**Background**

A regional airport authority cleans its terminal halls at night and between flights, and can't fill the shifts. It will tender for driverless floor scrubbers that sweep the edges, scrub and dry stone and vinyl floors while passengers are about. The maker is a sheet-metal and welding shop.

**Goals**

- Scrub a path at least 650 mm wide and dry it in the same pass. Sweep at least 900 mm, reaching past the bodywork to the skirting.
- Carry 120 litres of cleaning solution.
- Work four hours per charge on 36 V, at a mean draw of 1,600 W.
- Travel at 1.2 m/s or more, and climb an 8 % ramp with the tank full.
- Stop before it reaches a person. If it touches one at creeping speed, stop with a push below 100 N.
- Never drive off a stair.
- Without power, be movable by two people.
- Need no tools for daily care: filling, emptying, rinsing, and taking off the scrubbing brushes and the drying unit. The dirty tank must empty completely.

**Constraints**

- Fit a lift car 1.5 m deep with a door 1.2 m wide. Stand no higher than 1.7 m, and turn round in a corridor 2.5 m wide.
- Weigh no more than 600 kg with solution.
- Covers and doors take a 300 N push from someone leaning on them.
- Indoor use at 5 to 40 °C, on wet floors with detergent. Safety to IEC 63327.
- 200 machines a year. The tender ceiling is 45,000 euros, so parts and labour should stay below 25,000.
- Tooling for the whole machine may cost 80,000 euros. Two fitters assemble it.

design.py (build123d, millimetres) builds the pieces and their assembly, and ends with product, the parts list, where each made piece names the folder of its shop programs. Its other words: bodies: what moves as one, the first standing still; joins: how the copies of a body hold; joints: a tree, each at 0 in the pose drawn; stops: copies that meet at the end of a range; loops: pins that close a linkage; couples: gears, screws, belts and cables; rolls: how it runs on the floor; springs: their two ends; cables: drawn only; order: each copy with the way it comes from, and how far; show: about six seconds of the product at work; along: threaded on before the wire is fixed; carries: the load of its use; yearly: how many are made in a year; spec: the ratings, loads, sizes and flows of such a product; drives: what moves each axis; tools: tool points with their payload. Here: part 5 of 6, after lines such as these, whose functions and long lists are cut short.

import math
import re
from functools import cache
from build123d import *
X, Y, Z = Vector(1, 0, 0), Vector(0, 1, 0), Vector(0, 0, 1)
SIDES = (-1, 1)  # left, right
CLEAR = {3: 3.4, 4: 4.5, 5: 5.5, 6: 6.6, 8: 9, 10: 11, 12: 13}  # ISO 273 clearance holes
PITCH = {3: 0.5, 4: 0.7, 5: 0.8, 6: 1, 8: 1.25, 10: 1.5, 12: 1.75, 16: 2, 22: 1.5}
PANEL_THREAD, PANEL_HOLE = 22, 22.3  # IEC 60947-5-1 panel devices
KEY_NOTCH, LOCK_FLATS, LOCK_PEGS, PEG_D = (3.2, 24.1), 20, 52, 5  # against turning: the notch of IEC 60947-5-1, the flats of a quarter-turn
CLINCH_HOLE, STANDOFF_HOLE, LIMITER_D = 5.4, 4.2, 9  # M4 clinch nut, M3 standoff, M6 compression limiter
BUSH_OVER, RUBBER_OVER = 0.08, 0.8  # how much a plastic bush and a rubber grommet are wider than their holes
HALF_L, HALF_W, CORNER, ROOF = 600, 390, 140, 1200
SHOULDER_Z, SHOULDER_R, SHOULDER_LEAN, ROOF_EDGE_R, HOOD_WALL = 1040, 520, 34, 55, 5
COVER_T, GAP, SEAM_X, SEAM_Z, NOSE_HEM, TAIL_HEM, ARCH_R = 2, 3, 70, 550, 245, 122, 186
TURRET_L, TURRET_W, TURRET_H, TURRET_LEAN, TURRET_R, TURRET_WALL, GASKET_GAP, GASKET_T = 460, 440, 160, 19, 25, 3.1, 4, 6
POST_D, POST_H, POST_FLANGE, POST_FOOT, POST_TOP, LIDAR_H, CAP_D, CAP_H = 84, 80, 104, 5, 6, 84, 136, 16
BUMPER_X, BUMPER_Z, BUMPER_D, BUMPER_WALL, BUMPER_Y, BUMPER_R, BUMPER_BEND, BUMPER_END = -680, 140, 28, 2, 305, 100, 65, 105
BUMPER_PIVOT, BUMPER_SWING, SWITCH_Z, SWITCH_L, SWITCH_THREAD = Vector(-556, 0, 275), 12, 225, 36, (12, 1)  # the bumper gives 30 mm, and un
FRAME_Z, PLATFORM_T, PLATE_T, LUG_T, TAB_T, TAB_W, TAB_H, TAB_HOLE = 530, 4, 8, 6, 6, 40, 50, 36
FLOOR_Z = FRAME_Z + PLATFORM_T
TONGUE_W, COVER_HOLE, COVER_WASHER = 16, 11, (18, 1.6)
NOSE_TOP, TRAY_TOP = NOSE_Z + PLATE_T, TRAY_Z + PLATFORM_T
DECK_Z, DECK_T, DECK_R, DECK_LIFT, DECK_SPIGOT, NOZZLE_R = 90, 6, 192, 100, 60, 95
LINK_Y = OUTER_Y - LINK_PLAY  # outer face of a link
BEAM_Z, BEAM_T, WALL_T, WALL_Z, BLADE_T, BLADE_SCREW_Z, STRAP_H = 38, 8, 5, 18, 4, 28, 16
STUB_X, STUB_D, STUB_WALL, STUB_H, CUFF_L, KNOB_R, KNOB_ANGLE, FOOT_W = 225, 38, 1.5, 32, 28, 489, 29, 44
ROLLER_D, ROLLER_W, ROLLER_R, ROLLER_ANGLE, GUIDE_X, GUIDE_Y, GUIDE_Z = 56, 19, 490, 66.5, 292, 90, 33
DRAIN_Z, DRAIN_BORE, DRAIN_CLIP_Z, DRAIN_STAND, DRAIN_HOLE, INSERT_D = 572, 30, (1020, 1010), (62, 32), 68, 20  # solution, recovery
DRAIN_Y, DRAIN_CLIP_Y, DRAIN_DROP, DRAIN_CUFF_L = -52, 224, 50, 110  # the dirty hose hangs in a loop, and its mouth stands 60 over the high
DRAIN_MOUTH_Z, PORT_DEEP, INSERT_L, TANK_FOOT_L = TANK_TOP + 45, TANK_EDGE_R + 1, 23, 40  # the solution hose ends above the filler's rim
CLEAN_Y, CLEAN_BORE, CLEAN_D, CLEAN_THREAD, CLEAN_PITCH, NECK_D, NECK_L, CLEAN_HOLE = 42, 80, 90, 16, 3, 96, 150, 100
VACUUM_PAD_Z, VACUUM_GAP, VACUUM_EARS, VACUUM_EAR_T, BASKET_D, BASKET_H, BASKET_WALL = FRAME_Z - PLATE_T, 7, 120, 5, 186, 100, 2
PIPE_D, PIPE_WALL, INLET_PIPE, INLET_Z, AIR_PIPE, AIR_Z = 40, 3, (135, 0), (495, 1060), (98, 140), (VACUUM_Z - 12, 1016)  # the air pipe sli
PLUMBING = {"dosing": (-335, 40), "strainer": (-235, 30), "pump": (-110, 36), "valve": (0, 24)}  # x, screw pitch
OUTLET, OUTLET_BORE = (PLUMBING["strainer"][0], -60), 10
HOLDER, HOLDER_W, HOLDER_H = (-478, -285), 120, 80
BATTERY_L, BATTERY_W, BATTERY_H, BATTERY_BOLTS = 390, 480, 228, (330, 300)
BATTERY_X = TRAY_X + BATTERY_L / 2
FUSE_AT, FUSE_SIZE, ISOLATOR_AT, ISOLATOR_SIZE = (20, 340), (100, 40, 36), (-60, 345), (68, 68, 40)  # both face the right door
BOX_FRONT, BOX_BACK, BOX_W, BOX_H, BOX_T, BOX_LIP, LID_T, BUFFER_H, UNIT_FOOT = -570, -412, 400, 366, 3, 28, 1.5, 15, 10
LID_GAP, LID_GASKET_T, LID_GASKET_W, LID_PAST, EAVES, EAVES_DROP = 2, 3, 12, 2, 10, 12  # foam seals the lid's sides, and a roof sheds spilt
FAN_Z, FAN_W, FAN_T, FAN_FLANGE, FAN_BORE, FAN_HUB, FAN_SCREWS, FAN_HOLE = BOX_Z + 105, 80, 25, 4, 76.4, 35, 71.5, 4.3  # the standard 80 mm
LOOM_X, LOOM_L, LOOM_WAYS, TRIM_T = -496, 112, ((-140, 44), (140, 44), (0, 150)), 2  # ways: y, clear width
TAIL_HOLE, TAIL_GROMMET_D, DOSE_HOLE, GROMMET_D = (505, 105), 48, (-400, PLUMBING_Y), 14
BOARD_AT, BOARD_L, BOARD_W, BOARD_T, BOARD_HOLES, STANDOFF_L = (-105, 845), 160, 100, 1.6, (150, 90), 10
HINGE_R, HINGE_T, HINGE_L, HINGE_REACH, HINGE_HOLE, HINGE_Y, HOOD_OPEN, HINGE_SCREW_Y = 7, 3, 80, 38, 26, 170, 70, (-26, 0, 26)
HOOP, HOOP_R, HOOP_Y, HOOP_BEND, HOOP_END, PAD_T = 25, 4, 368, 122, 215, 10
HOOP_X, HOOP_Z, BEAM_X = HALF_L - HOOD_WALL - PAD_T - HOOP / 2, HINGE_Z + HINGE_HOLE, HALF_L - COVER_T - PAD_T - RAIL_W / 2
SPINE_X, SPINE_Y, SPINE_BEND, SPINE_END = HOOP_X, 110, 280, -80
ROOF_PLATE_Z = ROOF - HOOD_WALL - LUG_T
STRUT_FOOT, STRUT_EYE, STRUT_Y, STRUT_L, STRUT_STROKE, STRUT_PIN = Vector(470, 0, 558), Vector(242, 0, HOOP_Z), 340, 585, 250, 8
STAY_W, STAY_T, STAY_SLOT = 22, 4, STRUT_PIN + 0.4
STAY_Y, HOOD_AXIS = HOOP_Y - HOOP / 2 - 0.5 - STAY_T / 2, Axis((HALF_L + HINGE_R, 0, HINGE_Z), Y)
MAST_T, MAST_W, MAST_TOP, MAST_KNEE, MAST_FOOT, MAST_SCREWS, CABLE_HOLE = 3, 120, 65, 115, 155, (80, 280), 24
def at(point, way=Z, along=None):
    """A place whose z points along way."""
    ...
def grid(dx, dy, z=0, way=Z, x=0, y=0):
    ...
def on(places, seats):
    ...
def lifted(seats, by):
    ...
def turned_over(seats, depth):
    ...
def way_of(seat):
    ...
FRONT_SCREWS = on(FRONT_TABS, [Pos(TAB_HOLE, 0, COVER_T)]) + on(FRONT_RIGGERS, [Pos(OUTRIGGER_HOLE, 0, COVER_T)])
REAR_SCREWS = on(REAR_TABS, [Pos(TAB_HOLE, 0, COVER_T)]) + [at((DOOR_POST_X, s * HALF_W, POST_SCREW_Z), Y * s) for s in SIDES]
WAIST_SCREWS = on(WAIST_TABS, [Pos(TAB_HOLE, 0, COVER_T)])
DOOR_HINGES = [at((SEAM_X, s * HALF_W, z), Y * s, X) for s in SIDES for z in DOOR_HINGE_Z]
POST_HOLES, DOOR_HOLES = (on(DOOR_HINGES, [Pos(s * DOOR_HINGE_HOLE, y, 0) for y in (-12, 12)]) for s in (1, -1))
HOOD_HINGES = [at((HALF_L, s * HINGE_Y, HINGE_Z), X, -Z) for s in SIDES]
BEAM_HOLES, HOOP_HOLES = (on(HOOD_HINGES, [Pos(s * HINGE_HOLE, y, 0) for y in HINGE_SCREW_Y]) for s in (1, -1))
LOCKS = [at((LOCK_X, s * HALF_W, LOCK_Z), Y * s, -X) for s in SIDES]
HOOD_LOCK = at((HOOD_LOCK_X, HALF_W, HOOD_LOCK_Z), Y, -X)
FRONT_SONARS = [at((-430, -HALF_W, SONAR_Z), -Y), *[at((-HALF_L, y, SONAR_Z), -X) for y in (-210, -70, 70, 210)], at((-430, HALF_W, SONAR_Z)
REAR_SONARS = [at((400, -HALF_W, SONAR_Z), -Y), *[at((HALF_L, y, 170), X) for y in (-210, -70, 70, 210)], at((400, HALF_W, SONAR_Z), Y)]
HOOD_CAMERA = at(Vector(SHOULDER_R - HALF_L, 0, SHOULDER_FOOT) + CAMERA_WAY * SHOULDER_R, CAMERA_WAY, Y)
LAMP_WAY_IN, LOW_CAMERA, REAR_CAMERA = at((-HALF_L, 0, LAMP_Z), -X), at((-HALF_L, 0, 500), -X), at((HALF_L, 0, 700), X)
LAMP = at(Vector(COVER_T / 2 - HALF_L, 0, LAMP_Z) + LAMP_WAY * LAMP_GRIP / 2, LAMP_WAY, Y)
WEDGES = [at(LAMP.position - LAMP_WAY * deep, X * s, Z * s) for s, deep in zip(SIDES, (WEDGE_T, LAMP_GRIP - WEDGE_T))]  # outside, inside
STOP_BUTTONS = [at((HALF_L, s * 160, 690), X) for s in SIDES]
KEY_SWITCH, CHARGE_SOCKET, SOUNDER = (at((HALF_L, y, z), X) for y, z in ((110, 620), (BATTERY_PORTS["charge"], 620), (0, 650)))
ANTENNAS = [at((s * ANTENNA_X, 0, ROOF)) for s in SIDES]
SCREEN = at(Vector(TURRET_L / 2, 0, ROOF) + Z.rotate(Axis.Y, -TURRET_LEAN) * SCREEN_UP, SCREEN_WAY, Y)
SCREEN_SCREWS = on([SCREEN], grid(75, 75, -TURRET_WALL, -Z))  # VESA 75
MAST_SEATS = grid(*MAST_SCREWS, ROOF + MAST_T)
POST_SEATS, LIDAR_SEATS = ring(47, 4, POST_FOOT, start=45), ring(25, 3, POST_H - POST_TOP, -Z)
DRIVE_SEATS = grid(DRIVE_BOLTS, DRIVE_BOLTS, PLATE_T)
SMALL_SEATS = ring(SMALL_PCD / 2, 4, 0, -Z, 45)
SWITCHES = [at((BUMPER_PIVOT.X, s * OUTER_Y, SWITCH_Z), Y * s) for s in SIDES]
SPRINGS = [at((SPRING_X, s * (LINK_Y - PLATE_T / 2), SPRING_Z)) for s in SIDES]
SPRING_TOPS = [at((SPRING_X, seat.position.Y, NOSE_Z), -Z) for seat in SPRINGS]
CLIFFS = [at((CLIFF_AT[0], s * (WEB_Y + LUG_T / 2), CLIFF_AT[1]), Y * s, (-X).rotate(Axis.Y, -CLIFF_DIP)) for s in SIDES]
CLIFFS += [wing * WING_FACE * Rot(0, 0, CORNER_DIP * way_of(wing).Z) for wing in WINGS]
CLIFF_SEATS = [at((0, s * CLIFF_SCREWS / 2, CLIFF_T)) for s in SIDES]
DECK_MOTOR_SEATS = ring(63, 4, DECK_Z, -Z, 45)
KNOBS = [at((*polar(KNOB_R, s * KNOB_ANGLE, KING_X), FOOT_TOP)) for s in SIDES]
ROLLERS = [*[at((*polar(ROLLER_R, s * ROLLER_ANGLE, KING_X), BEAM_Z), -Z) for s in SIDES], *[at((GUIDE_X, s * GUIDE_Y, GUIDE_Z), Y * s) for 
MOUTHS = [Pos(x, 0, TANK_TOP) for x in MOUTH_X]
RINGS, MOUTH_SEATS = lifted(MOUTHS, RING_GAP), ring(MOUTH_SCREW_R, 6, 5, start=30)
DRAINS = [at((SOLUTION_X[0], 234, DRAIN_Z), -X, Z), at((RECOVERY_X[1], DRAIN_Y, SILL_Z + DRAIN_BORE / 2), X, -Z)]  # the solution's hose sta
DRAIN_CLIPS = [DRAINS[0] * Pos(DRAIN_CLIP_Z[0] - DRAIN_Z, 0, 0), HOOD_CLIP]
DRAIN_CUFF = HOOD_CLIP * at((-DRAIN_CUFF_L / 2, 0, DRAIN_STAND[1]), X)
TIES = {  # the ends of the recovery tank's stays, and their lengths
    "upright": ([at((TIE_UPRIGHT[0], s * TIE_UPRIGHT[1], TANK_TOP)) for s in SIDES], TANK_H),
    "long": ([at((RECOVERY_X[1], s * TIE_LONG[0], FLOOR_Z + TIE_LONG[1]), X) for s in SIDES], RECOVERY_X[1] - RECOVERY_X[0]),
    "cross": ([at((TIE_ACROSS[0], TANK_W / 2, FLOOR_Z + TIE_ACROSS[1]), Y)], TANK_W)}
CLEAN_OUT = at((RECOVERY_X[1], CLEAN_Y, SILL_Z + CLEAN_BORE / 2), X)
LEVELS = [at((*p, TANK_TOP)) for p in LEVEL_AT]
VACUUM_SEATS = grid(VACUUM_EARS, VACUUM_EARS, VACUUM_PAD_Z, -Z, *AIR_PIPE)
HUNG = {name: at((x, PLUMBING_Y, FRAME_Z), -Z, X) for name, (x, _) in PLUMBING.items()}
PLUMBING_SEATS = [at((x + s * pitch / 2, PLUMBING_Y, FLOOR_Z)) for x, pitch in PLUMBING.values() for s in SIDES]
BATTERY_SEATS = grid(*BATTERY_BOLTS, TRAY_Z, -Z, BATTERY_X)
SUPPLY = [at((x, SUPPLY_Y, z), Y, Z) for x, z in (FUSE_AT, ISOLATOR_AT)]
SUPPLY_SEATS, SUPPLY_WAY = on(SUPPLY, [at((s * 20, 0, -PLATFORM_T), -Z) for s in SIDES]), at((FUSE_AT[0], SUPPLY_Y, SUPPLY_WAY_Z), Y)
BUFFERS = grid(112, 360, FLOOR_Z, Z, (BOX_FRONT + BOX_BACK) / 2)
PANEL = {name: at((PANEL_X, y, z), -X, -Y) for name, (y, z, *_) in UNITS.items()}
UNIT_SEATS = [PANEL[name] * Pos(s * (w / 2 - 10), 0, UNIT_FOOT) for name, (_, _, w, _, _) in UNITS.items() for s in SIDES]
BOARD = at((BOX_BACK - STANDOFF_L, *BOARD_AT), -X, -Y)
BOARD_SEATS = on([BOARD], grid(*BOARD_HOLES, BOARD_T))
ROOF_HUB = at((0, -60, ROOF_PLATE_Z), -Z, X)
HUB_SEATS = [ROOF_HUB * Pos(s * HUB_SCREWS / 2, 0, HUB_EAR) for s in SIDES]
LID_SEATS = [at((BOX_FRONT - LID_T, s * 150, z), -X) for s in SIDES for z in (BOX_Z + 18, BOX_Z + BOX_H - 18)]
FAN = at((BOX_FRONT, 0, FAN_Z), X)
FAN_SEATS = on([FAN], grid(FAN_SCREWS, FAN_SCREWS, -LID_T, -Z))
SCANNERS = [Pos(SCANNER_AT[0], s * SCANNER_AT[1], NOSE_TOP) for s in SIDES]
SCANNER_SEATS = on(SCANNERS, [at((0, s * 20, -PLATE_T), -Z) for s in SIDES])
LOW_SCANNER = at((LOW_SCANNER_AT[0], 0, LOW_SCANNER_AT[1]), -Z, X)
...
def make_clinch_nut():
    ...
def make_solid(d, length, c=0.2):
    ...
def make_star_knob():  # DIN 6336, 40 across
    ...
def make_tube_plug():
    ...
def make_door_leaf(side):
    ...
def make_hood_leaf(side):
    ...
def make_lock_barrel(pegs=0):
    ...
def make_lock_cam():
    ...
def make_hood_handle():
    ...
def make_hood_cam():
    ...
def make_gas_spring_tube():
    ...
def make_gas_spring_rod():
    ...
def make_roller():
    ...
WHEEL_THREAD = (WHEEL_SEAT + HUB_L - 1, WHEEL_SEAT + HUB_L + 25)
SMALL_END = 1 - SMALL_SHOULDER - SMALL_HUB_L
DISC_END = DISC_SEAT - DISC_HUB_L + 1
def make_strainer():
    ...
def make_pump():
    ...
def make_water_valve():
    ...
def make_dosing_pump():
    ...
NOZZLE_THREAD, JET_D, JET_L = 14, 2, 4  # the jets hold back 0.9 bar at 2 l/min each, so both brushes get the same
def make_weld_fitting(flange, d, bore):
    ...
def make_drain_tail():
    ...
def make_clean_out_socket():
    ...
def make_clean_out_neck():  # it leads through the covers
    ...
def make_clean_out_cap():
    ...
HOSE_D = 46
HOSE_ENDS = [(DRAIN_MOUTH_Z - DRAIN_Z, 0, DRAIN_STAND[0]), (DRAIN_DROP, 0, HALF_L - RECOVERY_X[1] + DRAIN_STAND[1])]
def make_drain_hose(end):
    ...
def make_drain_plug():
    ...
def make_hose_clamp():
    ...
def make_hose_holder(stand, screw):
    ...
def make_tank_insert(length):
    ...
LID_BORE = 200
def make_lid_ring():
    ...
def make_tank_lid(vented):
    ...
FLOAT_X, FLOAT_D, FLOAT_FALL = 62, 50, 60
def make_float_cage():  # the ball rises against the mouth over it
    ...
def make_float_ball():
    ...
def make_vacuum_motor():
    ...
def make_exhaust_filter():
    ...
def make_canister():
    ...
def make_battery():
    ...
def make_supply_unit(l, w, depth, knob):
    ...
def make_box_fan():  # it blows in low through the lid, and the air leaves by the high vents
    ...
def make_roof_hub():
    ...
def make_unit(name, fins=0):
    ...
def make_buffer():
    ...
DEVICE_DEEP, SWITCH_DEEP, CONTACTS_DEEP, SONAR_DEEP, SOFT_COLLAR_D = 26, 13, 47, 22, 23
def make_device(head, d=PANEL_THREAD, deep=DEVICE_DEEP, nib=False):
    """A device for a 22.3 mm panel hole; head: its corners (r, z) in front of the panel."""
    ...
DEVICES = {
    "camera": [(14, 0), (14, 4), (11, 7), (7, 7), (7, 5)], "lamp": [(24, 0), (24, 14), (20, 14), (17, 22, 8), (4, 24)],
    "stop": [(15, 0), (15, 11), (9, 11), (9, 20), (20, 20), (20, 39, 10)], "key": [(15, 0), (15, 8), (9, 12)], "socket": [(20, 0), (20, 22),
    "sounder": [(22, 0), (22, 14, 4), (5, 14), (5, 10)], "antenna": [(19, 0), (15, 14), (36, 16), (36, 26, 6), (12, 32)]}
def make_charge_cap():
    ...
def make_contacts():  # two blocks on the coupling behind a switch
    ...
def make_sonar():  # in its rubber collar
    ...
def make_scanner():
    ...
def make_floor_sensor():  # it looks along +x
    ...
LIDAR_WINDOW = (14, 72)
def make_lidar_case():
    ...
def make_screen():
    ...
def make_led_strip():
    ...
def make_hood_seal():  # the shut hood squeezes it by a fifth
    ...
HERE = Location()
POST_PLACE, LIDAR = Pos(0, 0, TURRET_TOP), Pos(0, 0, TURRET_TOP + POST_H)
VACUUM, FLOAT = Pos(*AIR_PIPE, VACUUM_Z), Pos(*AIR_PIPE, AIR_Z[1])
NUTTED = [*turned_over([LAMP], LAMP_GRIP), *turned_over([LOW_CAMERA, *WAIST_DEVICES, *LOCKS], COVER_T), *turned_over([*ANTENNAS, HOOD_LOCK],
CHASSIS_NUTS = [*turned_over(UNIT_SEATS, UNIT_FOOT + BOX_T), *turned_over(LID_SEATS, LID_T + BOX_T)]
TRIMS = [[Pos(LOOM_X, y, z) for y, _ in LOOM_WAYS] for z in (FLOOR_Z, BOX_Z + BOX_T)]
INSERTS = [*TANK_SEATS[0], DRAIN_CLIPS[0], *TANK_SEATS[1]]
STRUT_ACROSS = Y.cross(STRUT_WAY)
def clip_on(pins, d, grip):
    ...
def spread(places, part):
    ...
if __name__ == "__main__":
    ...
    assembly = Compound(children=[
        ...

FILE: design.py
        *spread([Pos(GUIDE_X, s * (GUIDE_Y - BEAM_T / 2), GUIDE_Z) for s in SIDES], make_guide_lug()),  # Guide lug
        *spread(lifted(ROLLERS, 0.5), make_roller()),  # Roller
        *spread(ROLLERS, make_shoulder_screw(8, ROLLER_W + 1, 6, 11, 13, 5.5)),  # Roller screw
        *spread(KNOBS, make_star_knob()),  # Star knob

        HERE * make_solution_tank(),  # Solution tank-1
        HERE * make_recovery_tank(),  # Recovery tank-1
        *spread(INSERTS[:5] + INSERTS[7:], make_tank_insert(INSERT_L)),  # Tank insert
        *spread(INSERTS[5:7], make_tank_insert(TANK_FOOT_L)),  # Tank foot
        *spread(lifted(INSERTS, PLATFORM_T), make_cap_screw(8, 20)),  # Tank screw
        *spread(MOUTHS, make_ring_gasket()),  # Ring gasket
        *spread(RINGS, make_lid_ring()),  # Lid ring
        *spread(on(RINGS, MOUTH_SEATS), make_tapping_screw()),  # Ring screw
        RINGS[0] * make_tank_lid(True),  # Solution lid-1
        RINGS[1] * make_tank_lid(False),  # Recovery lid-1
        RINGS[1] * make_debris_basket(),  # Debris basket-1
        *spread(LEVELS, make_sonar()),  # Level sensor
        DRAINS[0] * make_weld_fitting(48, STUB_D, DRAIN_BORE),  # Drain fitting-1
        DRAINS[1] * make_drain_tail(),  # Drain tail-1
        CLEAN_OUT * make_clean_out_socket(),  # Clean-out socket-1
        CLEAN_OUT * make_clean_out_neck(),  # Clean-out neck-1
        CLEAN_OUT * Pos(0, 0, NECK_L) * make_clean_out_cap(),  # Clean-out cap-1
        at((*OUTLET, FLOOR_Z), -Z) * make_weld_fitting(26, 13, OUTLET_BORE),  # Outlet fitting-1
        DRAINS[0] * make_drain_hose(HOSE_ENDS[0]),  # Solution drain hose-1
        DRAINS[1] * make_drain_hose(HOSE_ENDS[1]),  # Recovery drain hose-1
        *spread(lifted(DRAINS, 8), make_hose_clamp()),  # Hose clamp
        DRAIN_CUFF * make_ring(STUB_D, HOSE_D, DRAIN_CUFF_L),  # Drain cuff-1
        *spread([DRAINS[0] * at(HOSE_ENDS[0], X), DRAIN_CUFF * Pos(0, 0, DRAIN_CUFF_L)], make_drain_plug()),  # Drain plug
        DRAIN_CLIPS[0] * make_hose_holder(DRAIN_STAND[0], 8),  # Solution hose holder-1
        DRAIN_CLIPS[1] * make_hose_holder(DRAIN_STAND[1], 6),  # Recovery hose holder-1
        DRAIN_CLIPS[1] * Pos(0, 0, PLATFORM_T) * make_button_screw(6, 20),  # Holder screw-1
        turned_over(DRAIN_CLIPS[1:], HOOD_WALL)[0] * make_lock_nut(6),  # Holder nut-1
        Location((*INLET_PIPE, INLET_Z[0])) * make_inlet_pipe(),  # Inlet pipe-1
        Location((*AIR_PIPE, AIR_Z[0])) * make_air_pipe(),  # Air pipe-1
        *spread(turned_over(TIES["upright"][0], 0), make_upright_stay()),  # Upright stay
        *spread(turned_over(TIES["long"][0], 0), make_long_stay()),  # Long stay
        turned_over(TIES["cross"][0], 0)[0] * make_cross_stay(),  # Cross stay-1
        FLOAT * make_float_cage(),  # Float cage-1
        FLOAT * Pos(FLOAT_X, 0, -FLOAT_FALL - 20) * make_float_ball(),  # Float ball-1
        VACUUM * make_vacuum_motor(),  # Vacuum motor-1
        VACUUM * make_vacuum_seal(),  # Vacuum seal-1
        *spread(VACUUM_SEATS, make_ring(8, 16, VACUUM_GAP + 1)),  # Vacuum mount
        *spread(VACUUM_SEATS, make_shoulder_screw(8, VACUUM_GAP + VACUUM_EAR_T, 6, 11, 13, 5.5)),  # Vacuum screw
        VACUUM * at((-85, 0, -38), -X) * make_exhaust_filter(),  # Exhaust filter-1
        HUNG["strainer"] * make_strainer(),  # Strainer-1
        HUNG["pump"] * make_pump(),  # Solution pump-1
        HUNG["valve"] * make_water_valve(),  # Water valve-1
        HUNG["dosing"] * make_dosing_pump(),  # Dosing pump-1
        *spread(PLUMBING_SEATS, make_cap_screw(5, 16)),  # Plumbing screw
        Location((*DOSE_HOLE, FLOOR_Z)) * make_bush(9, GROMMET_D, 8, 18, 2, RUBBER_OVER),  # Hose grommet-1
        *spread([*TAIL_HOLES, SUPPLY_WAY], make_bush(TAIL_GROMMET_D - 4, TAIL_GROMMET_D, 6, TAIL_GROMMET_D + 8, 2, RUBBER_OVER)),  # Cable grommet
        *spread(TRIMS[0][:2], make_edge_trim(LOOM_WAYS[0][1])),  # Narrow edge trim
        TRIMS[0][2] * make_edge_trim(LOOM_WAYS[2][1]),  # Wide edge trim-1
        TRIMS[1][0] * make_cable_seal(*LOOM_WAYS[0]),  # Left cable seal-1
        TRIMS[1][1] * make_cable_seal(*LOOM_WAYS[1]),  # Right cable seal-1
        TRIMS[1][2] * make_cable_seal(*LOOM_WAYS[2]),  # Middle cable seal-1
        Location((*HOLDER, FLOOR_Z)) * make_canister(),  # Detergent canister-1

        Location((BATTERY_X, 0, TRAY_TOP)) * make_battery(),  # Battery-1
        *spread(BATTERY_SEATS, make_cap_screw(8, 16)),  # Battery screw
        SUPPLY[0] * make_supply_unit(*FUSE_SIZE, False),  # Main fuse-1
        SUPPLY[1] * make_supply_unit(*ISOLATOR_SIZE, True),  # Isolator-1
        *spread(SUPPLY_SEATS, make_cap_screw(6, 16)),  # Supply screw
        HERE * make_electronics_chassis(),  # Electronics chassis-1
        HERE * make_electronics_lid(),  # Electronics lid-1
        *spread([Pos(0, s * (LID_Y - LID_T - LID_GASKET_T / 2), 0) for s in SIDES], make_lid_gasket()),  # Lid gasket
        HERE * make_electronics_roof(),  # Electronics roof-1
        *spread(CHASSIS_NUTS, make_clinch_nut()),  # Chassis nut
        *spread(LID_SEATS, make_thumb_screw()),  # Lid screw
        FAN * make_box_fan(),  # Box fan-1
        *spread(FAN_SEATS, make_button_screw(4, 12)),  # Fan screw
        *spread(turned_over(FAN_SEATS, LID_T + FAN_FLANGE), make_lock_nut(4)),  # Fan nut
        *spread(BUFFERS, make_buffer()),  # Rubber mount
        *spread(lifted(BUFFERS, BUFFER_H + BOX_T), make_lock_nut(6)),  # Mount nut
        *spread(turned_over(BUFFERS, PLATFORM_T), make_cap_screw(6, 10)),  # Mount screw
        PANEL["computer"] * make_unit("computer", 18),  # Computer-1
        PANEL["traction"] * make_unit("traction", 12),  # Traction controller-1
        PANEL["brush"] * make_unit("brush", 12),  # Brush controller-1
        PANEL["vacuum"] * make_unit("vacuum", 12),  # Vacuum controller-1
        PANEL["fuses"] * make_unit("fuses"),  # Fuse block-1
        PANEL["contactor"] * make_unit("contactor"),  # Contactor-1
        PANEL["relay"] * make_unit("relay"),  # Safety relay-1
        PANEL["24 V"] * make_unit("24 V", 7),  # Converter 24 V-1
        PANEL["12 V"] * make_unit("12 V", 7),  # Converter 12 V-1
        *spread(UNIT_SEATS, make_cap_screw(4, 16)),  # Unit screw
        BOARD * make_controller_board(),  # Controller board-1
        *spread(lifted(BOARD_SEATS, -BOARD_T - STANDOFF_L), make_ring(3, STANDOFF_HOLE, STANDOFF_L)),  # Standoff
        *spread(BOARD_SEATS, make_cap_screw(3, 6)),  # Board screw
        *spread([*SCANNERS, LOW_SCANNER], make_scanner()),  # Laser scanner
        HERE * make_scanner_hanger(),  # Scanner hanger-1
        *spread(LOW_SCANNER_SEATS, make_cap_screw(4, 10)),  # Low scanner screw
        *spread(HAT_SEATS, make_cap_screw(5, 10)),  # Scanner hanger screw
        *spread(SCANNER_SEATS, make_cap_screw(4, 16)),  # Scanner screw
        *spread(CLIFFS, make_floor_sensor()),  # Floor sensor
        *spread(on(CLIFFS, CLIFF_SEATS), make_cap_screw(4, 20)),  # Floor sensor screw

        HERE * make_front_cover(),  # Front cover-1
        HERE * make_rear_cover(),  # Rear cover-1
        HERE * make_waist_cover(),  # Waist cover-1
        *spread(FRONT_SCREWS + REAR_SCREWS + WAIST_SCREWS, make_cover_screw()),  # Cover screw
        HERE * make_light_band(),  # Light band-1
        HERE * make_led_strip(),  # LED strip-1
        HERE * make_hood_seal(),  # Hood seal-1
        *spread(FRONT_SONARS + REAR_SONARS, make_sonar()),  # Ultrasonic head
        LAMP * make_device(DEVICES["lamp"]),  # Blue lamp-1
        *spread(WEDGES, make_lamp_wedge()),  # Lamp wedge
        *spread([LOW_CAMERA, REAR_CAMERA], make_device(DEVICES["camera"])),  # Camera
        HOOD_CAMERA * make_device(DEVICES["camera"], SOFT_COLLAR_D),  # Hood camera-1
        *spread(STOP_BUTTONS, make_device(DEVICES["stop"], deep=SWITCH_DEEP, nib=True)),  # Stop button
        *spread(STOP_BUTTONS, make_contacts()),  # Stop contacts
        KEY_SWITCH * make_device(DEVICES["key"], deep=SWITCH_DEEP, nib=True),  # Key switch-1
        KEY_SWITCH * make_contacts(),  # Key contacts-1
        CHARGE_SOCKET * make_device(DEVICES["socket"]),  # Charge socket-1
        CHARGE_SOCKET * make_charge_cap(),  # Charge cap-1
        SOUNDER * make_device(DEVICES["sounder"]),  # Speaker-1
        *spread(ANTENNAS, make_device(DEVICES["antenna"])),  # Antenna
        *spread(NUTTED, make_thin_nut(PANEL_THREAD)),  # Panel nut
        *spread([Pos(0, s * (HALF_W - COVER_T / 2), 0) for s in SIDES], make_door()),  # Door
        *spread(DOOR_HINGES, make_door_leaf(1)),  # Door hinge post leaf
        *spread(DOOR_HINGES, make_door_leaf(-1)),  # Door hinge door leaf
        *spread(turned_over(DOOR_HOLES, COVER_T), make_clinch_nut()),  # Door nut
        *spread(lifted(DOOR_HOLES, COVER_T), make_button_screw(4, 8)),  # Door hinge screw
        *spread(lifted(POST_HOLES, COVER_T), make_button_screw(4, 10)),  # Door post screw
        *spread(LOCKS, make_lock_barrel()),  # Lock barrel
        *spread(LOCKS, make_lock_cam()),  # Lock cam
        Location((BUMPER_X, 0, BUMPER_Z)) * make_bumper(),  # Bumper-1
        *spread([Pos(0, s * (LINK_Y - PLATE_T / 2), 0) for s in SIDES], make_bumper_bracket()),  # Bumper bracket
        *spread(SPRINGS, make_bumper_spring()),  # Bumper spring
        *spread(SPRING_TOPS, make_cap_screw(5, 8)),  # Spring screw
        *spread(SWITCHES, make_solid(SWITCH_THREAD[0], SWITCH_L, 0.5)),  # Bumper switch
        *spread(lifted(SWITCHES, PLATE_T), make_thin_nut(SWITCH_THREAD[0])),  # Switch nut
        *spread(BUMPER_TIPS, make_tube_plug()),  # Bumper plug

        Location((0, 0, HOOP_Z)) * make_hood_hoop(),  # Hood hoop-1
        *spread([Pos(0, s * SPINE_Y, 0) for s in SIDES], make_hood_spine()),  # Hood spine
        Location((0, 0, ROOF_PLATE_Z)) * make_roof_plate(),  # Roof plate-1
        ROOF_HUB * make_roof_hub(),  # Roof hub-1
        *spread(HUB_SEATS, make_cap_screw(4, 10)),  # Hub screw
        HERE * make_hood(),  # Hood-1
        *spread(lifted(LIMITERS, -HOOD_WALL), make_ring(CLEAR[6], LIMITER_D + BUSH_OVER, HOOD_WALL)),  # Limiter
        HOOD_LOCK * make_lock_barrel(LOCK_PEGS),  # Hood lock barrel-1
        HOOD_LOCK * make_hood_handle(),  # Hood lock handle-1

        HOOD_LOCK * make_hood_cam(),  # Hood lock cam-1
        *spread(HOOD_HINGES, make_hood_leaf(1)),  # Hood hinge beam leaf
        *spread(HOOD_HINGES, make_hood_leaf(-1)),  # Hood hinge hood leaf
        *spread(lifted(BEAM_HOLES, HINGE_T), make_button_screw(6, 12)),  # Beam screw
        *spread(lifted(HOOP_HOLES, HINGE_T), make_button_screw(6, 16)),  # Hood hinge screw
        *spread([at(STRUT_FOOT + Y * s * STAY_Y, Y, -STRUT_WAY) for s in SIDES], make_hood_stay()),  # Hood stay
        *spread([at(STRUT_EYE + Y * s * STRUT_Y, STRUT_WAY, STRUT_ACROSS) for s in SIDES], make_gas_spring_tube()),  # Gas spring tube
        *spread([at(STRUT_FOOT + Y * s * STRUT_Y, STRUT_WAY, STRUT_ACROSS) for s in SIDES], make_gas_spring_rod()),  # Gas spring rod
        *spread(STRUT_PINS, make_strut_pin()),  # Strut pin
        *spread(turned_over(STRUT_PINS, HOOP + STAY_T + 0.8), make_strut_spacer()),  # Strut spacer
        *spread(clip_on(STRUT_PINS, *PINS["strut"]), make_e_clip(STRUT_PIN)),  # Strut clip
        Location((0, 0, ROOF)) * make_mast(),  # Mast-1
        *spread(turned_over(on([POST_PLACE], POST_SEATS), POST_FOOT + TURRET_WALL + MAST_T), make_clinch_nut()),  # Mast nut
        *spread(MAST_SEATS, make_cap_screw(6, 16)),  # Mast screw
        Location((0, 0, ROOF)) * make_turret(),  # Turret-1
        Location((0, 0, ROOF + GASKET_GAP - GASKET_T)) * make_turret_gasket(),  # Turret gasket-1
        SCREEN * make_screen(),  # Touch screen-1
        *spread(SCREEN_SCREWS, make_cap_screw(4, 10)),  # Screen screw
        POST_PLACE * make_lidar_post(),  # Lidar post-1
        *spread(on([POST_PLACE], POST_SEATS), make_button_screw(4, 16)),  # Post screw
        LIDAR * make_lidar_case(),  # Lidar case-1
        LIDAR * Pos(0, 0, LIDAR_WINDOW[0]) * make_ring(POST_D - 10, POST_D - 2, LIDAR_WINDOW[1] - LIDAR_WINDOW[0]),  # Lidar window-1
        *spread(on([POST_PLACE], LIDAR_SEATS), make_cap_screw(4, 12)),  # Lidar screw
        LIDAR * Pos(0, 0, LIDAR_H) * make_lidar_cap(),  # Lidar cap-1
        LIDAR * Pos(0, 0, LIDAR_H + CAP_H) * make_button_screw(6, 25),  # Cap screw-1
    ])


def made(material, finish, *names):
    return {name: {"folder": name.lower().replace(" ", "_"), "material": material, "finish": finish} for name in names}


def standard(size, *names, finish="stainless steel"):
    return {name: {"bought": size, "finish": finish} for name in names}


def bought(what, material, finish, grams, *threads, **more):
    return {"bought": what, "material": material, "finish": finish, "grams": grams, "threads": [t for some in threads for t in some], **more}


def thread(seats, d, depth, male=False, pitch=None):
    return [{"male": male, "d": d, "pitch": pitch or PITCH[d], "from": list(seat.position), "to": list(seat.position - way_of(seat) * depth)} for seat in seats]


def under(*points):
    return [at((*p, 0), -Z) for p in points]


def device(what, finish, grams, deep=DEVICE_DEEP):
    return bought(what, "PA6", finish, grams, thread([HERE], PANEL_THREAD, deep, True))


def unit(what, finish, grams):
    return bought(what, "PA6" if "plastic" in finish else "aluminium", finish, grams)


def hung(name, what, finish, grams):
    return bought(what, "PP", finish, grams, thread(under(*[(s * PLUMBING[name][1] / 2, 0) for s in SIDES]), 5, 14))


def ids(name, first, last=None):
    """Copies 1 to first of a piece, or first to last."""
    return [f"{name}-{k}" for k in (range(first, last + 1) if last else range(1, first + 1))]


def nth(k, *names):
    return [f"{name}-{k}" for name in names]


def nth_few(k, count, name):
    return ids(name, count * (k - 1) + 1, count * k)


def bushes(k, host):
    """The link bushes in one side's cheek, lower link or upper link."""
    return [f"Link bush-{n}" for n in {"cheek": (2 * k - 1, 2 * k, 12 + k), "lower": (2 * k + 3, 2 * k + 7), "upper": (2 * k + 4, 2 * k + 8)}[host]]


def join(how, copies, *hosts):
    return [[copy, host, how] for copy in copies for host in hosts]


def put(copies, way=Z, travel=100):
    return {"put": [copies] if isinstance(copies, str) else copies, "from": list(way), "travel": travel}


def lead(copies, *moves):
    return {"put": [copies] if isinstance(copies, str) else copies, "path": [list(move) for move in moves]}


def fit(copies, seats, travel=40):
    """Steps that bring each copy in along its seat's axis, like ones together."""
    ways = {}
    for copy, seat in zip(copies, seats, strict=True):
        ways.setdefault(tuple(round(v, 6) + 0.0 for v in way_of(seat)), []).append(copy)
    return [put(some, way, travel) for way, some in ways.items()]


def group(name, *steps):
    return {"group": name, "steps": [{"put": [s]} if isinstance(s, str) else s for s in steps]}


def hinge(name, base, moves, point, axis, **more):
    return {"name": name, "type": "hinge", "on": base, "moves": moves, "at": list(point), "axis": list(axis), **more}


def slide(name, base, moves, point, axis, travel, **more):
    return {**hinge(name, base, moves, point, axis, **more), "type": "slide", "range": travel}


def pin_in_slot(name, base, moves, point, axis, length, **more):
    """The floor moves the pin along its slot; a lift takes up its load at the slot's near end."""
    return {**slide(name, base, moves, point, axis, [0, length], **more), "type": "turn-slide", "about": list(Y), "holds_by": "load"}


def loop(first, second, point, **more):
    return {"between": [first, second], "at": list(point), "axis": list(Y), **more}


HANDS = [(1, -1, "left"), (2, 1, "right")]  # copy, side, word
STEEL, STRONG_STEEL, STAINLESS, SHEET_AL, BAR_AL = "mild steel S235", "structural steel S355", "stainless steel 304", "aluminium 5052-H32", "aluminium 6061-T6"
BLACK, GREY, WHITE = "#1e2022 paint", "#3a403f paint", "#f2f3f4 paint"
TRACTION = "helical gear motor 36 V 750 W brushless, 30:1, with two-channel encoder and 8 N m spring brake with a latching, monitored hand release"
STEERING = "planetary servo gear motor 36 V 100 W, 50:1, with CAN drive and two-channel safe torque off"
SWEEPING = "planetary gear motor 36 V 90 W, 90 rpm"
SCRUBBING = "brush gear motor 36 V 560 W, 12:1, 200 rpm"
DECK_ACTUATOR = "self-locking electric linear actuator 24 V 2.9 A, 1500 N, 12 mm/s, stroke 60, with end switches and feedback"
ARM_ACTUATOR = "self-locking electric linear actuator 24 V 1 A, 500 N, 8 mm/s, stroke 60, with end switches and feedback"
GAS_SPRING = "gas spring with eyes 8/18, stroke 250, length 585, 220 N, with end damping"  # shut, the pair gives 111 N m (145 with its progression) against the hood's 125
SIDE_BRUSH, LIDAR_NAME, BEARING = "side brush 380, polypropylene bristles", "3D lidar, 16 beams, 12 V 12 W, Ethernet", "sealed ball bearing 6206-2RS, 30 x 62 x 16"
STOP_NAME, KEY_NAME, T_LOCK = "emergency stop button 22 mm, 40 mm head, 2 NC", "key switch 22 mm, off - on - reset and back off (spring return), 2 NO", "locking T-handle cam latch M22, cam 42, stopped at 90 degrees"
DOOR_HINGE, HOOD_HINGE, CAM_LOCK = "stop hinge 44 x 46, stainless, opens 110 degrees", "butt hinge 80 x 76 x 3, stainless", "quarter-turn cam lock M22, cam 42, stopped at 90 degrees"
FLOAT_VALVE, FRONT_WHEEL = "float shut-off with clamp collar for a 40 mm standpipe", "non-marking wheel 250 x 60 with a 25 mm roller bearing, for 300 kg"
SMALL_THREADS, SHAFT_THREAD = thread(SMALL_SEATS, 5, 12), thread([at((0, 0, SMALL_END), -Z)], 5, 14)
SUPPLY_THREADS = thread(under((-20, 0), (20, 0)), 6, 14)

pieces = {
    **made(STEEL, BLACK, "Rail", "Cross member", "Cheek", "Web", "Tank bearer", "Sensor wing", "Actuator lug", "Outrigger", "Cover tab",
           "Door post", "Post stay", "Supply plate", "Hanger plate", "Vacuum pad", "Hood keeper", "Hinge pad", "Hinge post", "Strut post", "Canister holder", "Fork crown", "Fork leg", "Brush hanger", "Upper link", "Lower link", "Lift lever", "Deck tower",
           "Swivel block", "Swivel plate", "Swivel tie", "Arm tie", "Roll block", "Centring plate", "Hood spine", "Roof plate"),
    **made(STRONG_STEEL, BLACK, "Side plate", "Nose plate", "Battery tray", "Platform", "Fork stem", "Cross shaft", "Arm plate", "Hood hoop"),
    **made("steel DC01", GREY, "Front cover", "Rear cover", "Waist cover", "Door"),
    **made("steel C45", "zinc steel", "Steering head"), **made(STEEL, "zinc steel", "Hood stay"),
    **made("alloy steel 42CrMo4", "blackened steel", "Steering gear", "Steering pinion"),
    **made(STAINLESS, "stainless steel", "Bumper", "Bumper bracket", "Skirt strap", "Squeegee beam", "Front wall", "Rear wall", "Front strap", "Rear strap", "Suction stub", "Guide lug",
           "Arm foot", "Roll lug", "Kingpin", "Shaft washer", "Disc washer", "Bumper spring", "Scanner hanger"),
    **made("stainless steel 303", "stainless steel", "Front axle", "Actuator pin", "Swivel pin", "Eye pin", "Root pin", "Strut pin"),
    **made(SHEET_AL, "aluminium", "Deck", "Deck rim", "Mast", "Electronics chassis", "Electronics lid", "Electronics roof"),
    **made(BAR_AL, "aluminium", "Bearing spacer", "Inner spacer", "Magnet holder", "Side brush hub", "Disc hub"),
    **made(BAR_AL, WHITE, "Lidar post", "Lidar cap"),
    **made("ductile iron", "#b8bbbe paint", "Wheel hub"),
    **made("acetal (POM)", "black plastic", "Swivel spacer", "Arm spacer", "Strut spacer", "Centring vee"),
    **made("HDPE", "#f2f3f4 plastic", "Hood"),
    **made("HDPE", "#d9dcd6 plastic", "Solution tank"),
    **made("HDPE", "#6f7578 plastic", "Recovery tank", "Inlet pipe", "Air pipe", "Upright stay", "Long stay", "Cross stay"),
    **made("ABS", "#f2f3f4 plastic", "Turret"),
    **made("acrylic", "#27a7c9 plastic", "Light band"),
    **made("PA12", "white plastic", "Gear guard"), **made("PA12", "#3a403f plastic", "Lamp wedge"),
    **made("PP", "yellow plastic", "Debris basket"),
    **made("rubber NR", "#b9b9b9 plastic", "Deck skirt"),
    **made("rubber NR", "#55585a plastic", "Front blade", "Rear blade"),
    **made("rubber EPDM", "black rubber", "Ring gasket"),
    **made("foam", "#8b8f93 plastic", "Turret gasket"),
    **made("foam", "black rubber", "Vacuum seal", "Lid gasket"),
    **made("FR4", "green plastic", "Controller board"),

    # Screws in metal go in with medium thread locker
    **standard("ISO4762 M3x6", "Board screw"), **standard("ISO4762 M4x10", "Sensor screw", "Hub screw", "Screen screw", "Low scanner screw"),
    **standard("ISO4762 M4x12", "Lidar screw"), **standard("ISO4762 M4x16", "Scanner screw", "Unit screw"), **standard("ISO4762 M4x20", "Floor sensor screw"),
    **standard("ISO4762 M5x8", "Spring screw"), **standard("ISO4762 M5x10", "Scanner hanger screw"), **standard("ISO4762 M5x16", "Shaft screw", "Gearmotor screw", "Guard screw", "Plumbing screw"),
    **standard("ISO4762 M6x10", "Mount screw"), **standard("ISO4762 M6x16", "Side brush screw", "Mast screw", "Supply screw", "Centring screw"),
    **standard("ISO4762 M8x16", "Hanger screw", "Kingpin screw", "Battery screw", "Roll screw"),
    **standard("ISO4762 M8x20", "Head screw", "Disc motor screw", "Disc screw", "Tank screw"), **standard("ISO4762 M8x25", "Gear screw", "Tower screw"),
    **standard("ISO4762 M10x25", "Drive bolt", "Axle screw"),
    **standard("ISO7380 M4x8", "Door hinge screw"), **standard("ISO7380 M4x10", "Door post screw"), **standard("ISO7380 M4x12", "Fan screw"), **standard("ISO7380 M4x16", "Post screw"),
    **standard("ISO7380 M5x12", "Skirt screw", "Blade screw"), **standard("ISO7380 M5x16", "Vee screw"), **standard("ISO7380 M6x12", "Beam screw"),
    **standard("ISO7380 M6x16", "Hood hinge screw"), **standard("ISO7380 M6x20", "Holder screw"), **standard("ISO7380 M6x25", "Cap screw", finish=WHITE), **standard("TAPPING 3.9x19", "Ring screw"),
    **standard("ISO10511 M4", "Fan nut"), **standard("ISO7040 M6", "Mount nut", "Holder nut"), **standard("ISO7040 M8", "Tower nut"), **standard("ISO7040 M16", "Wheel nut"),
    **standard("ISO4035 M10", "Pivot nut"), **standard("ISO4035 M12", "Nozzle nut"), **standard("ISO4035 M12x1", "Switch nut"), **standard("ISO7089 M8", "Hanger washer", "Roll washer"),
    **standard("CLINCH M4", "Chassis nut", "Door nut", "Mast nut"), **standard("STANDOFF M3x10", "Standoff"),
    **standard("DIN6799 6", "Strut clip"), **standard("DIN6799 8", "Actuator clip"), **standard("DIN6799 9", "Root clip"), **standard("ISO2338 10x24", "Drive pin"),
    **standard("MAGNET 20x5", "Disc magnet"),
    "Stem magnet": bought("diametrically magnetised neodymium disc magnet 6 x 3, N35", "magnet NdFeB", "chrome", 0.6),
    "Bearing outer ring": bought(BEARING, "bearing steel 100Cr6", "steel", 135), "Bearing inner ring": bought(BEARING, "bearing steel 100Cr6", "steel", 65),
    "Bore circlip": bought("bore circlip DIN 472 62 x 2", "spring steel", "blackened steel", 11, flexible=True),
    "Shaft circlip": bought("shaft circlip DIN 471 30 x 1.5", "spring steel", "blackened steel", 3.3, flexible=True),
    "Wheel washer": bought("large washer ISO 7093 M16, 50 x 3", "steel", "zinc steel", 41),
    "Kingpin washer": bought("penny washer M8, 30 x 1.5", STAINLESS, "stainless steel", 7.7),
    "Lid screw": bought("knurled thumb screw M4 x 8, flat head 16 x 3.5, DIN 653", STAINLESS, "stainless steel", 6, thread([HERE], 4, 8, True)),
    "Cover screw": bought("button-head screw M6 x 10 with a captive washer 18 x 1.6", STAINLESS, GREY, 6, thread([HERE], 6, 10 - COVER_WASHER[1], True)),
    "Limiter": bought("knurled compression limiter M6, 9 x 5", "brass", "brass", 1.3),
    "Vacuum screw": bought("shoulder screw 8 x 12, M6, ISO 7379", STAINLESS, "stainless steel", 12, thread([HERE], 6, 11, True)),
    "Link pivot": bought("shoulder screw 12 x 10, M10, ISO 7379", STAINLESS, "stainless steel", 32, thread([HERE], 10, 16, True)),
    "Roller screw": bought("shoulder screw 8 x 20, M6, ISO 7379", STAINLESS, "stainless steel", 15, thread([HERE], 6, 11, True)),
    "Link bush": bought("flanged plain bush 12 x 14 x 9, plastic", "acetal (POM)", "black plastic", 0.8),
    "Root bush": bought("flanged plain bush 12 x 14 x 7, plastic", "acetal (POM)", "black plastic", 0.7),
    "Kingpin bush": bought("flanged plain bush 25 x 28 x 21.5, plastic", "acetal (POM)", "black plastic", 5),
    "Star knob": bought("star knob 40, M8x16 stud, DIN 6336", "PA6", "yellow plastic", 28, thread([HERE], 8, 16, True)),
    "Panel nut": bought("panel nut M22 x 1.5", "brass", "chrome", 9, thread([Pos(0, 0, 5)], PANEL_THREAD, 5)),
    "Bumper plug": bought("ribbed tube plug 28 x 2", "TPE", "black plastic", 5),
    "Hub cap": bought("push-on rubber hub cap 56", "rubber EPDM", "#4a4d4f plastic", 30),
    "Tyre": bought("solid rubber tyre 340 x 80, bore 220", "rubber NR", "#333331 plastic", 4900),
    "Front wheel": bought(FRONT_WHEEL, "aluminium", BLACK, 1500), "Front tyre": bought(FRONT_WHEEL, "rubber NR", "#333331 plastic", 1400),
    "Roller": bought("polyurethane wheel 56 x 19, bore 8", "TPU", "#55585a plastic", 45),
    "Side brush plate": bought(SIDE_BRUSH, "PP", "#464648 plastic", 850),
    "Side bristles": bought(SIDE_BRUSH, "PP", "#77747a plastic", 350),
    "Disc brush": bought("disc brush 375 with steel magnet ring, polypropylene bristles", "PP", "#c4c4c4 plastic", 2200),
    "Traction gearbox": bought(TRACTION, "cast iron", "#5b6166 paint", 8500, thread(lifted(DRIVE_SEATS, -PLATE_T), 10, 20)),
    "Traction motor": bought(TRACTION, "aluminium", BLACK, 6000),
    "Traction brake": bought(TRACTION, "steel", "zinc steel", 1960), "Brake lever": bought(TRACTION, "steel", "red paint", 70),
    "Traction encoder": bought(TRACTION, "PA6", "black plastic", 200),
    "Traction shaft": bought(TRACTION, "steel C45", "steel", 1100, thread([Pos(0, 0, WHEEL_THREAD[1])], 16, WHEEL_THREAD[1] - WHEEL_THREAD[0], True)),
    "Steering motor": bought(STEERING, "steel", BLACK, 2700, SMALL_THREADS), "Steering motor shaft": bought(STEERING, "steel C45", "steel", 130, SHAFT_THREAD),
    "Side brush motor": bought(SWEEPING, "steel", "#85888a paint", 2200, SMALL_THREADS), "Side brush shaft": bought(SWEEPING, "steel C45", "steel", 130, SHAFT_THREAD),
    "Disc gearbox": bought(SCRUBBING, "aluminium", "aluminium", 3200, thread(on([Pos(0, 0, -DECK_Z)], DECK_MOTOR_SEATS), 8, 16)),
    "Disc motor": bought(SCRUBBING, "steel", BLACK, 6200),
    "Disc shaft": bought(SCRUBBING, "steel C45", "steel", 300, thread([at((0, 0, DISC_END), -Z)], 8, 20)),
    "Deck actuator case": bought(DECK_ACTUATOR, "aluminium", "aluminium", 950), "Deck actuator rod": bought(DECK_ACTUATOR, "steel C45", "chrome", 250),
    "Squeegee actuator case": bought(ARM_ACTUATOR, "aluminium", "aluminium", 950), "Squeegee actuator rod": bought(ARM_ACTUATOR, "steel C45", "chrome", 250),
    "Angle sensor": bought("magnetic absolute angle sensor 12 V, CAN", "PA6", "black plastic", 90),
    "Gas spring tube": bought(GAS_SPRING, STEEL, BLACK, 170), "Gas spring rod": bought(GAS_SPRING, "steel C45", "chrome", 125),
    "Door hinge post leaf": bought(DOOR_HINGE, STAINLESS, "stainless steel", 34), "Door hinge door leaf": bought(DOOR_HINGE, STAINLESS, "stainless steel", 20),
    "Hood hinge beam leaf": bought(HOOD_HINGE, STAINLESS, "stainless steel", 135), "Hood hinge hood leaf": bought(HOOD_HINGE, STAINLESS, "stainless steel", 85),
    "Lock barrel": bought(CAM_LOCK, "zinc", "chrome", 35, thread([HERE], PANEL_THREAD, 14, True)), "Lock cam": bought(CAM_LOCK, "zinc", "chrome", 30),
    "Hood lock barrel": bought(T_LOCK, "zinc", "chrome", 35, thread([HERE], PANEL_THREAD, 14, True)),
    "Hood lock handle": bought(T_LOCK, "zinc", "chrome", 90), "Hood lock cam": bought(T_LOCK, "steel", "zinc steel", 12),
    "Tank insert": bought("spin-weld plug 20 with a blind brass M8 insert", "HDPE", "white plastic", 17, thread([HERE], 8, 18)),
    "Tank foot": bought("spin-weld stand-off 20 x 40 with a blind brass M8 insert", "HDPE", "white plastic", 22, thread([HERE], 8, 18)),
    "Drain tail": bought("weld-in hose tail 38", "HDPE", "white plastic", 16),
    "Clean-out socket": bought("weld-in tank socket, bore 80, with an outside thread", "HDPE", "white plastic", 45, thread([Pos(0, 0, CLEAN_THREAD + 4)], CLEAN_D, CLEAN_THREAD, True, CLEAN_PITCH)),
    "Clean-out neck": bought("screw-on extension, bore 80, 146 long, with its seal", "PP", "black plastic", 260, thread([Pos(0, 0, CLEAN_THREAD + 4)], CLEAN_D, CLEAN_THREAD, False, CLEAN_PITCH),
                             thread([Pos(0, 0, NECK_L)], CLEAN_D, CLEAN_THREAD, True, CLEAN_PITCH)),
    "Clean-out cap": bought("airtight screw cap 90 with its seal", "PP", "yellow plastic", 62, thread([HERE], CLEAN_D, CLEAN_THREAD, False, CLEAN_PITCH)),
    "Lid ring": bought("screw ring for a tank lid 200", "PP", "black plastic", 180, thread([Pos(0, 0, 26)], LID_BORE, 18, False, 6)),
    "Solution lid": bought("tank lid 200 with its seal and an air valve", "PP", "#2b5fb4 plastic", 200, thread([Pos(0, 0, 26)], LID_BORE, 18, True, 6)),
    "Recovery lid": bought("airtight tank lid 200 with its seal", "PP", "#55585a plastic", 200, thread([Pos(0, 0, 26)], LID_BORE, 18, True, 6)),
    "Drain fitting": bought("spin-weld hose fitting 38", "HDPE", "white plastic", 14), "Outlet fitting": bought("spin-weld hose fitting 13", "HDPE", "white plastic", 3),
    "Solution drain hose": bought("drain hose, bore 38, with a short moulded elbow", "rubber EPDM", "black rubber", 300),
    "Recovery drain hose": bought("moulded elbow of the corrugated drain hose, bore 38", "rubber EPDM", "black rubber", 120),
    "Drain cuff": bought("squeeze cuff of the corrugated drain hose, bore 38", "rubber EPDM", "black rubber", 65),
    "Stub cuff": bought("push-on cuff of the suction hose, for a 38 mm pipe", "rubber EPDM", "black rubber", 20),
    "Pipe cuff": bought("push-on cuff of the suction hose, for a 40 mm pipe", "rubber EPDM", "black rubber", 21),
    "Drain plug": bought("drain hose plug 38 on a tether", "rubber EPDM", "yellow plastic", 35),
    "Hose clamp": bought("worm-drive hose clip 40-60", STAINLESS, "stainless steel", 24),
    "Solution hose holder": bought("stand-off pipe clip 46, M8", "PP", "black plastic", 35), "Recovery hose holder": bought("pipe clip 46, M6", "PP", "black plastic", 18),
    "Float cage": bought(FLOAT_VALVE, "PP", "white plastic", 150), "Float ball": bought(FLOAT_VALVE, "PP", "orange plastic", 12),
    "Vacuum motor": bought("three-stage bypass vacuum motor 36 V 600 W, 18 kPa", "steel", "zinc steel", 3200),
    "Vacuum mount": bought("rubber sleeve 8 x 16 x 8", "rubber NR", "black rubber", 2),
    "Exhaust filter": bought("foam exhaust filter and silencer 60 x 70", "foam", "#3b3b3b plastic", 12),
    "Strainer": hung("strainer", "water strainer 13 mm with shut-off cock and dosing port", "black plastic", 260),
    "Solution pump": hung("pump", "diaphragm pump 24 V 30 W, 4 l/min", "#85888a paint", 900),
    "Water valve": hung("valve", "solenoid water valve 24 V 8 W, closed at rest", "#2b5fb4 plastic", 280),
    "Dosing pump": hung("dosing", "peristaltic dosing pump 24 V 5 W", "white plastic", 210),
    "Tee nozzle": bought("tee hose fitting 9 mm, M12, with a 2 mm jet", "brass", "brass", 45, thread([HERE], 12, NOZZLE_THREAD, True)),
    "Elbow nozzle": bought("elbow hose fitting 9 mm, M12, with a 2 mm jet", "brass", "brass", 42, thread([HERE], 12, NOZZLE_THREAD, True)),
    "Hose grommet": bought("push-in grommet 9 x 14 x 8", "rubber EPDM", "black rubber", 1),
    "Cable grommet": bought("push-in grommet 44 x 48 x 6", "rubber EPDM", "black rubber", 5),
    "Narrow edge trim": bought("push-on edge trim, 320 long", "rubber EPDM", "black rubber", 8), "Wide edge trim": bought("push-on edge trim, 530 long", "rubber EPDM", "black rubber", 13),
    **{f"{place} cable seal": bought(f"split push-in cable entry membrane {LOOM_L} x {width}, pierced for its cables", "rubber EPDM", "black rubber", grams)
       for place, (_, width), grams in zip(("Left", "Right", "Middle"), LOOM_WAYS, (18, 18, 48))},
    "Detergent canister": bought("canister 2.5 l with dip tube and vented cap, empty", "HDPE", "white plastic", 160),
    "Battery": bought("lithium iron phosphate battery 36 V 200 Ah with protection, thermistors and a fused charge port", "steel", "#2b5fb4 paint", 68000, thread(grid(*BATTERY_BOLTS, 0, -Z), 8, 16)),
    "Main fuse": bought("fuse holder with 150 A ANL fuse", "PA6", "black plastic", 160, SUPPLY_THREADS),
    "Isolator": bought("battery isolator switch 48 V 275 A", "PA6", "red plastic", 280, SUPPLY_THREADS),
    "Rubber mount": bought("rubber buffer 25 x 15, M6 stud and thread", "rubber NR", "black rubber", 22, thread(under((0, 0)), 6, 8), thread([Pos(0, 0, BUFFER_H + 12)], 6, 12, True)),
    "Computer": unit("passively cooled industrial computer 12 V 40 W with inertial sensor, Ethernet and CAN", "#5b6166 paint", 1500),
    "Traction controller": unit("brushless motor controller 36 V, 2 x 60 A, with brake outputs, encoder pass-through and two-channel safe torque off, CAN", "aluminium", 650),
    "Brush controller": unit("dc motor controller 36 V, 2 x 40 A, with two-channel safe torque off, CAN", "aluminium", 650),
    "Vacuum controller": unit("dc motor controller 36 V, 30 A and 2 x 8 A, with two-channel safe torque off, CAN", "aluminium", 650),
    "Fuse block": unit("six-way split-bus fuse block 58 V 150 A with minus bar", "black plastic", 220),
    "Contactor": unit("dc contactor 200 A with mirror contact and precharge, coil 24 V", "black plastic", 430),
    "Safety relay": unit("programmable safety relay 24 V, twelve two-channel inputs, speed and direction monitor for two encoders, four two-channel outputs, contactor monitoring, Ethernet", "yellow plastic", 300),
    "Converter 24 V": unit("isolated dc converter 36 V to 24 V, 10 A, with remote on", "aluminium", 300),
    "Converter 12 V": unit("isolated dc converter 36 V to 12 V, 10 A, with remote on", "aluminium", 300),
    "Box fan": bought("axial fan 80 x 80 x 25, 12 V 2.2 W, 64 m3/h, with a finger guard on its outlet", "PBT-GF30", "black plastic", 74),
    "Roof hub": bought("4G and Wi-Fi router with GNSS receiver and Ethernet switch, 12 V 8 W", "aluminium", "aluminium", 220),
    "Laser scanner": bought("safety laser scanner 270 degrees, 24 V 3 W, switched fields, two safe outputs and Ethernet", "PC", "black plastic", 170, thread(under((0, -20), (0, 20)), 4, 10)),
    "Floor sensor": bought("time-of-flight distance switch 24 V, 2 m, two cascadable safe outputs, on while it sees the floor", "PC", "black plastic", 20),
    "Bumper switch": bought("inductive safety switch M12 x 1, flush, 24 V, on while metal is within 4 mm", "brass", "chrome", 22, thread([Pos(0, 0, SWITCH_L)], SWITCH_THREAD[0], SWITCH_L, True, SWITCH_THREAD[1])),
    "Lidar case": bought(LIDAR_NAME, "aluminium", WHITE, 620, thread(under(*plan(LIDAR_SEATS)), 4, 9), thread([Pos(0, 0, LIDAR_H)], 6, 11)),
    "Lidar window": bought(LIDAR_NAME, "PC", "#28488f plastic", 60),
    "Touch screen": bought("touch screen 8 inch, 12 V 8 W, VESA 75", "aluminium", "black plastic", 700, thread(grid(75, 75, 0, -Z), 4, 10)),
    "Ultrasonic head": bought("ultrasonic head 12 V with bus, in a push-in rubber collar 22", "TPE", "#3a403f plastic", 18),
    "Level sensor": bought("ultrasonic level sensor 12 V, in a push-in rubber collar 22", "TPE", "black plastic", 18),
    "Hood camera": bought("camera module 12 V 2 W, in a push-in rubber collar 22", "TPE", "black plastic", 35),
    "Camera": device("camera module M22, 12 V 2 W", "black plastic", 40), "Blue lamp": device("blue warning spot lamp M22, 24 V 5 W", "#7468f0 plastic", 90),
    "Stop button": device(STOP_NAME, "red plastic", 35, SWITCH_DEEP), "Stop contacts": bought(STOP_NAME, "PA6", "black plastic", 30),
    "Key switch": device(KEY_NAME, "chrome", 40, SWITCH_DEEP), "Key contacts": bought(KEY_NAME, "PA6", "black plastic", 30),
    "Charge socket": device("charge socket M22, 2 poles, 48 V 40 A, with two pilot contacts that the plug opens", "black plastic", 50),
    "Charge cap": bought("push-on sealing cap 40 on a tether", "rubber EPDM", "black rubber", 11), "Speaker": device("panel speaker M22, 12 V 3 W", "black plastic", 45),
    "Antenna": device("4G, Wi-Fi and GNSS puck antenna, M22, with three leads in one sleeve", "#f2f3f4 plastic", 130),
    "LED strip": bought("LED strip 24 V 15 W in silicone, self-adhesive", "silicone", "white plastic", 90),
    "Hood seal": bought("self-adhesive lip seal 10 x 12", "rubber EPDM", "black rubber", 60),
}

HUB_PARTS = [[*nth(k, "Disc shaft", "Disc hub", "Disc washer", "Disc screw", "Disc brush"), *nth_few(k, 3, "Drive pin"), *nth_few(k, 3, "Disc magnet")] for k in (1, 2)]
DECK_RAM_PARTS, ARM_RAM_PARTS = (nth(1, f"{name} actuator case", f"{name} actuator rod") for name in ("Deck", "Squeegee"))
bodies = {
    "frame": ["Platform-1"],
    "fork": [*nth(1, "Fork stem", "Fork crown", "Steering gear", "Inner spacer", "Magnet holder", "Stem magnet", "Shaft circlip", "Front axle"), *ids("Fork leg", 2), *ids("Gear screw", 4), *ids("Axle screw", 2), *ids("Bearing inner ring", 2)],
    "pinion": nth(1, "Steering pinion", "Steering motor shaft", "Shaft washer", "Shaft screw"),
    "front wheel": nth(1, "Front wheel", "Front tyre"),
    "lift shaft": ["Cross shaft-1", *ids("Upper link", 2), *ids("Lift lever", 2), "Link pivot-2", "Link pivot-4", *bushes(1, "upper"), *bushes(2, "upper"), "Actuator pin-1", "Actuator clip-2"],
    "deck": [*nth(1, "Deck", "Tee nozzle", "Elbow nozzle"), *[c for name in ("Deck rim", "Deck skirt", "Skirt strap", "Deck tower", "Disc gearbox", "Disc motor") for c in ids(name, 2)],
             *ids("Skirt screw", 8), *ids("Tower screw", 4), *ids("Tower nut", 4), *ids("Disc motor screw", 8), *ids("Link pivot", 5, 8), *ids("Pivot nut", 3, 6), *ids("Nozzle nut", 2)],
    "deck actuator": [DECK_RAM_PARTS[0], "Swivel pin-2", "Actuator clip-1", *ids("Swivel spacer", 3, 4)], "deck rod": DECK_RAM_PARTS[1:],
    "swivel": [*nth(1, "Swivel block", "Swivel tie", "Swivel pin"), "Actuator clip-3", *[c for name in ("Swivel plate", "Kingpin bush", "Root bush", "Swivel spacer") for c in ids(name, 2)]],
    "squeegee arm": [*nth(1, "Root pin", "Root clip", "Roll block"), *ids("Arm plate", 2), *ids("Arm tie", 2), *ids("Root bush", 3, 4), *ids("Roll washer", 4), *ids("Roll screw", 4)],
    "eye pin": ["Eye pin-1", "Actuator clip-4", *ids("Arm spacer", 2)],
    "squeegee": [*nth(1, "Stub cuff", "Arm foot", "Squeegee beam", "Front wall", "Rear wall", "Front blade", "Rear blade", "Front strap", "Rear strap", "Suction stub"), *nth(2, "Root pin", "Root clip"),
                 *[c for name in ("Roll lug", "Guide lug", "Star knob") for c in ids(name, 2)], *ids("Blade screw", 18), *ids("Roller screw", 4)],
    "bumper": ["Bumper-1", *ids("Bumper bracket", 2), *ids("Bumper plug", 2), *ids("Link pivot", 13, 14), *ids("Pivot nut", 11, 12)],
    "squeegee actuator": ARM_RAM_PARTS[:1], "squeegee rod": ARM_RAM_PARTS[1:],
    **{f"roller {k}": [f"Roller-{k}"] for k in range(1, 5)},
    "float": ["Float ball-1"],
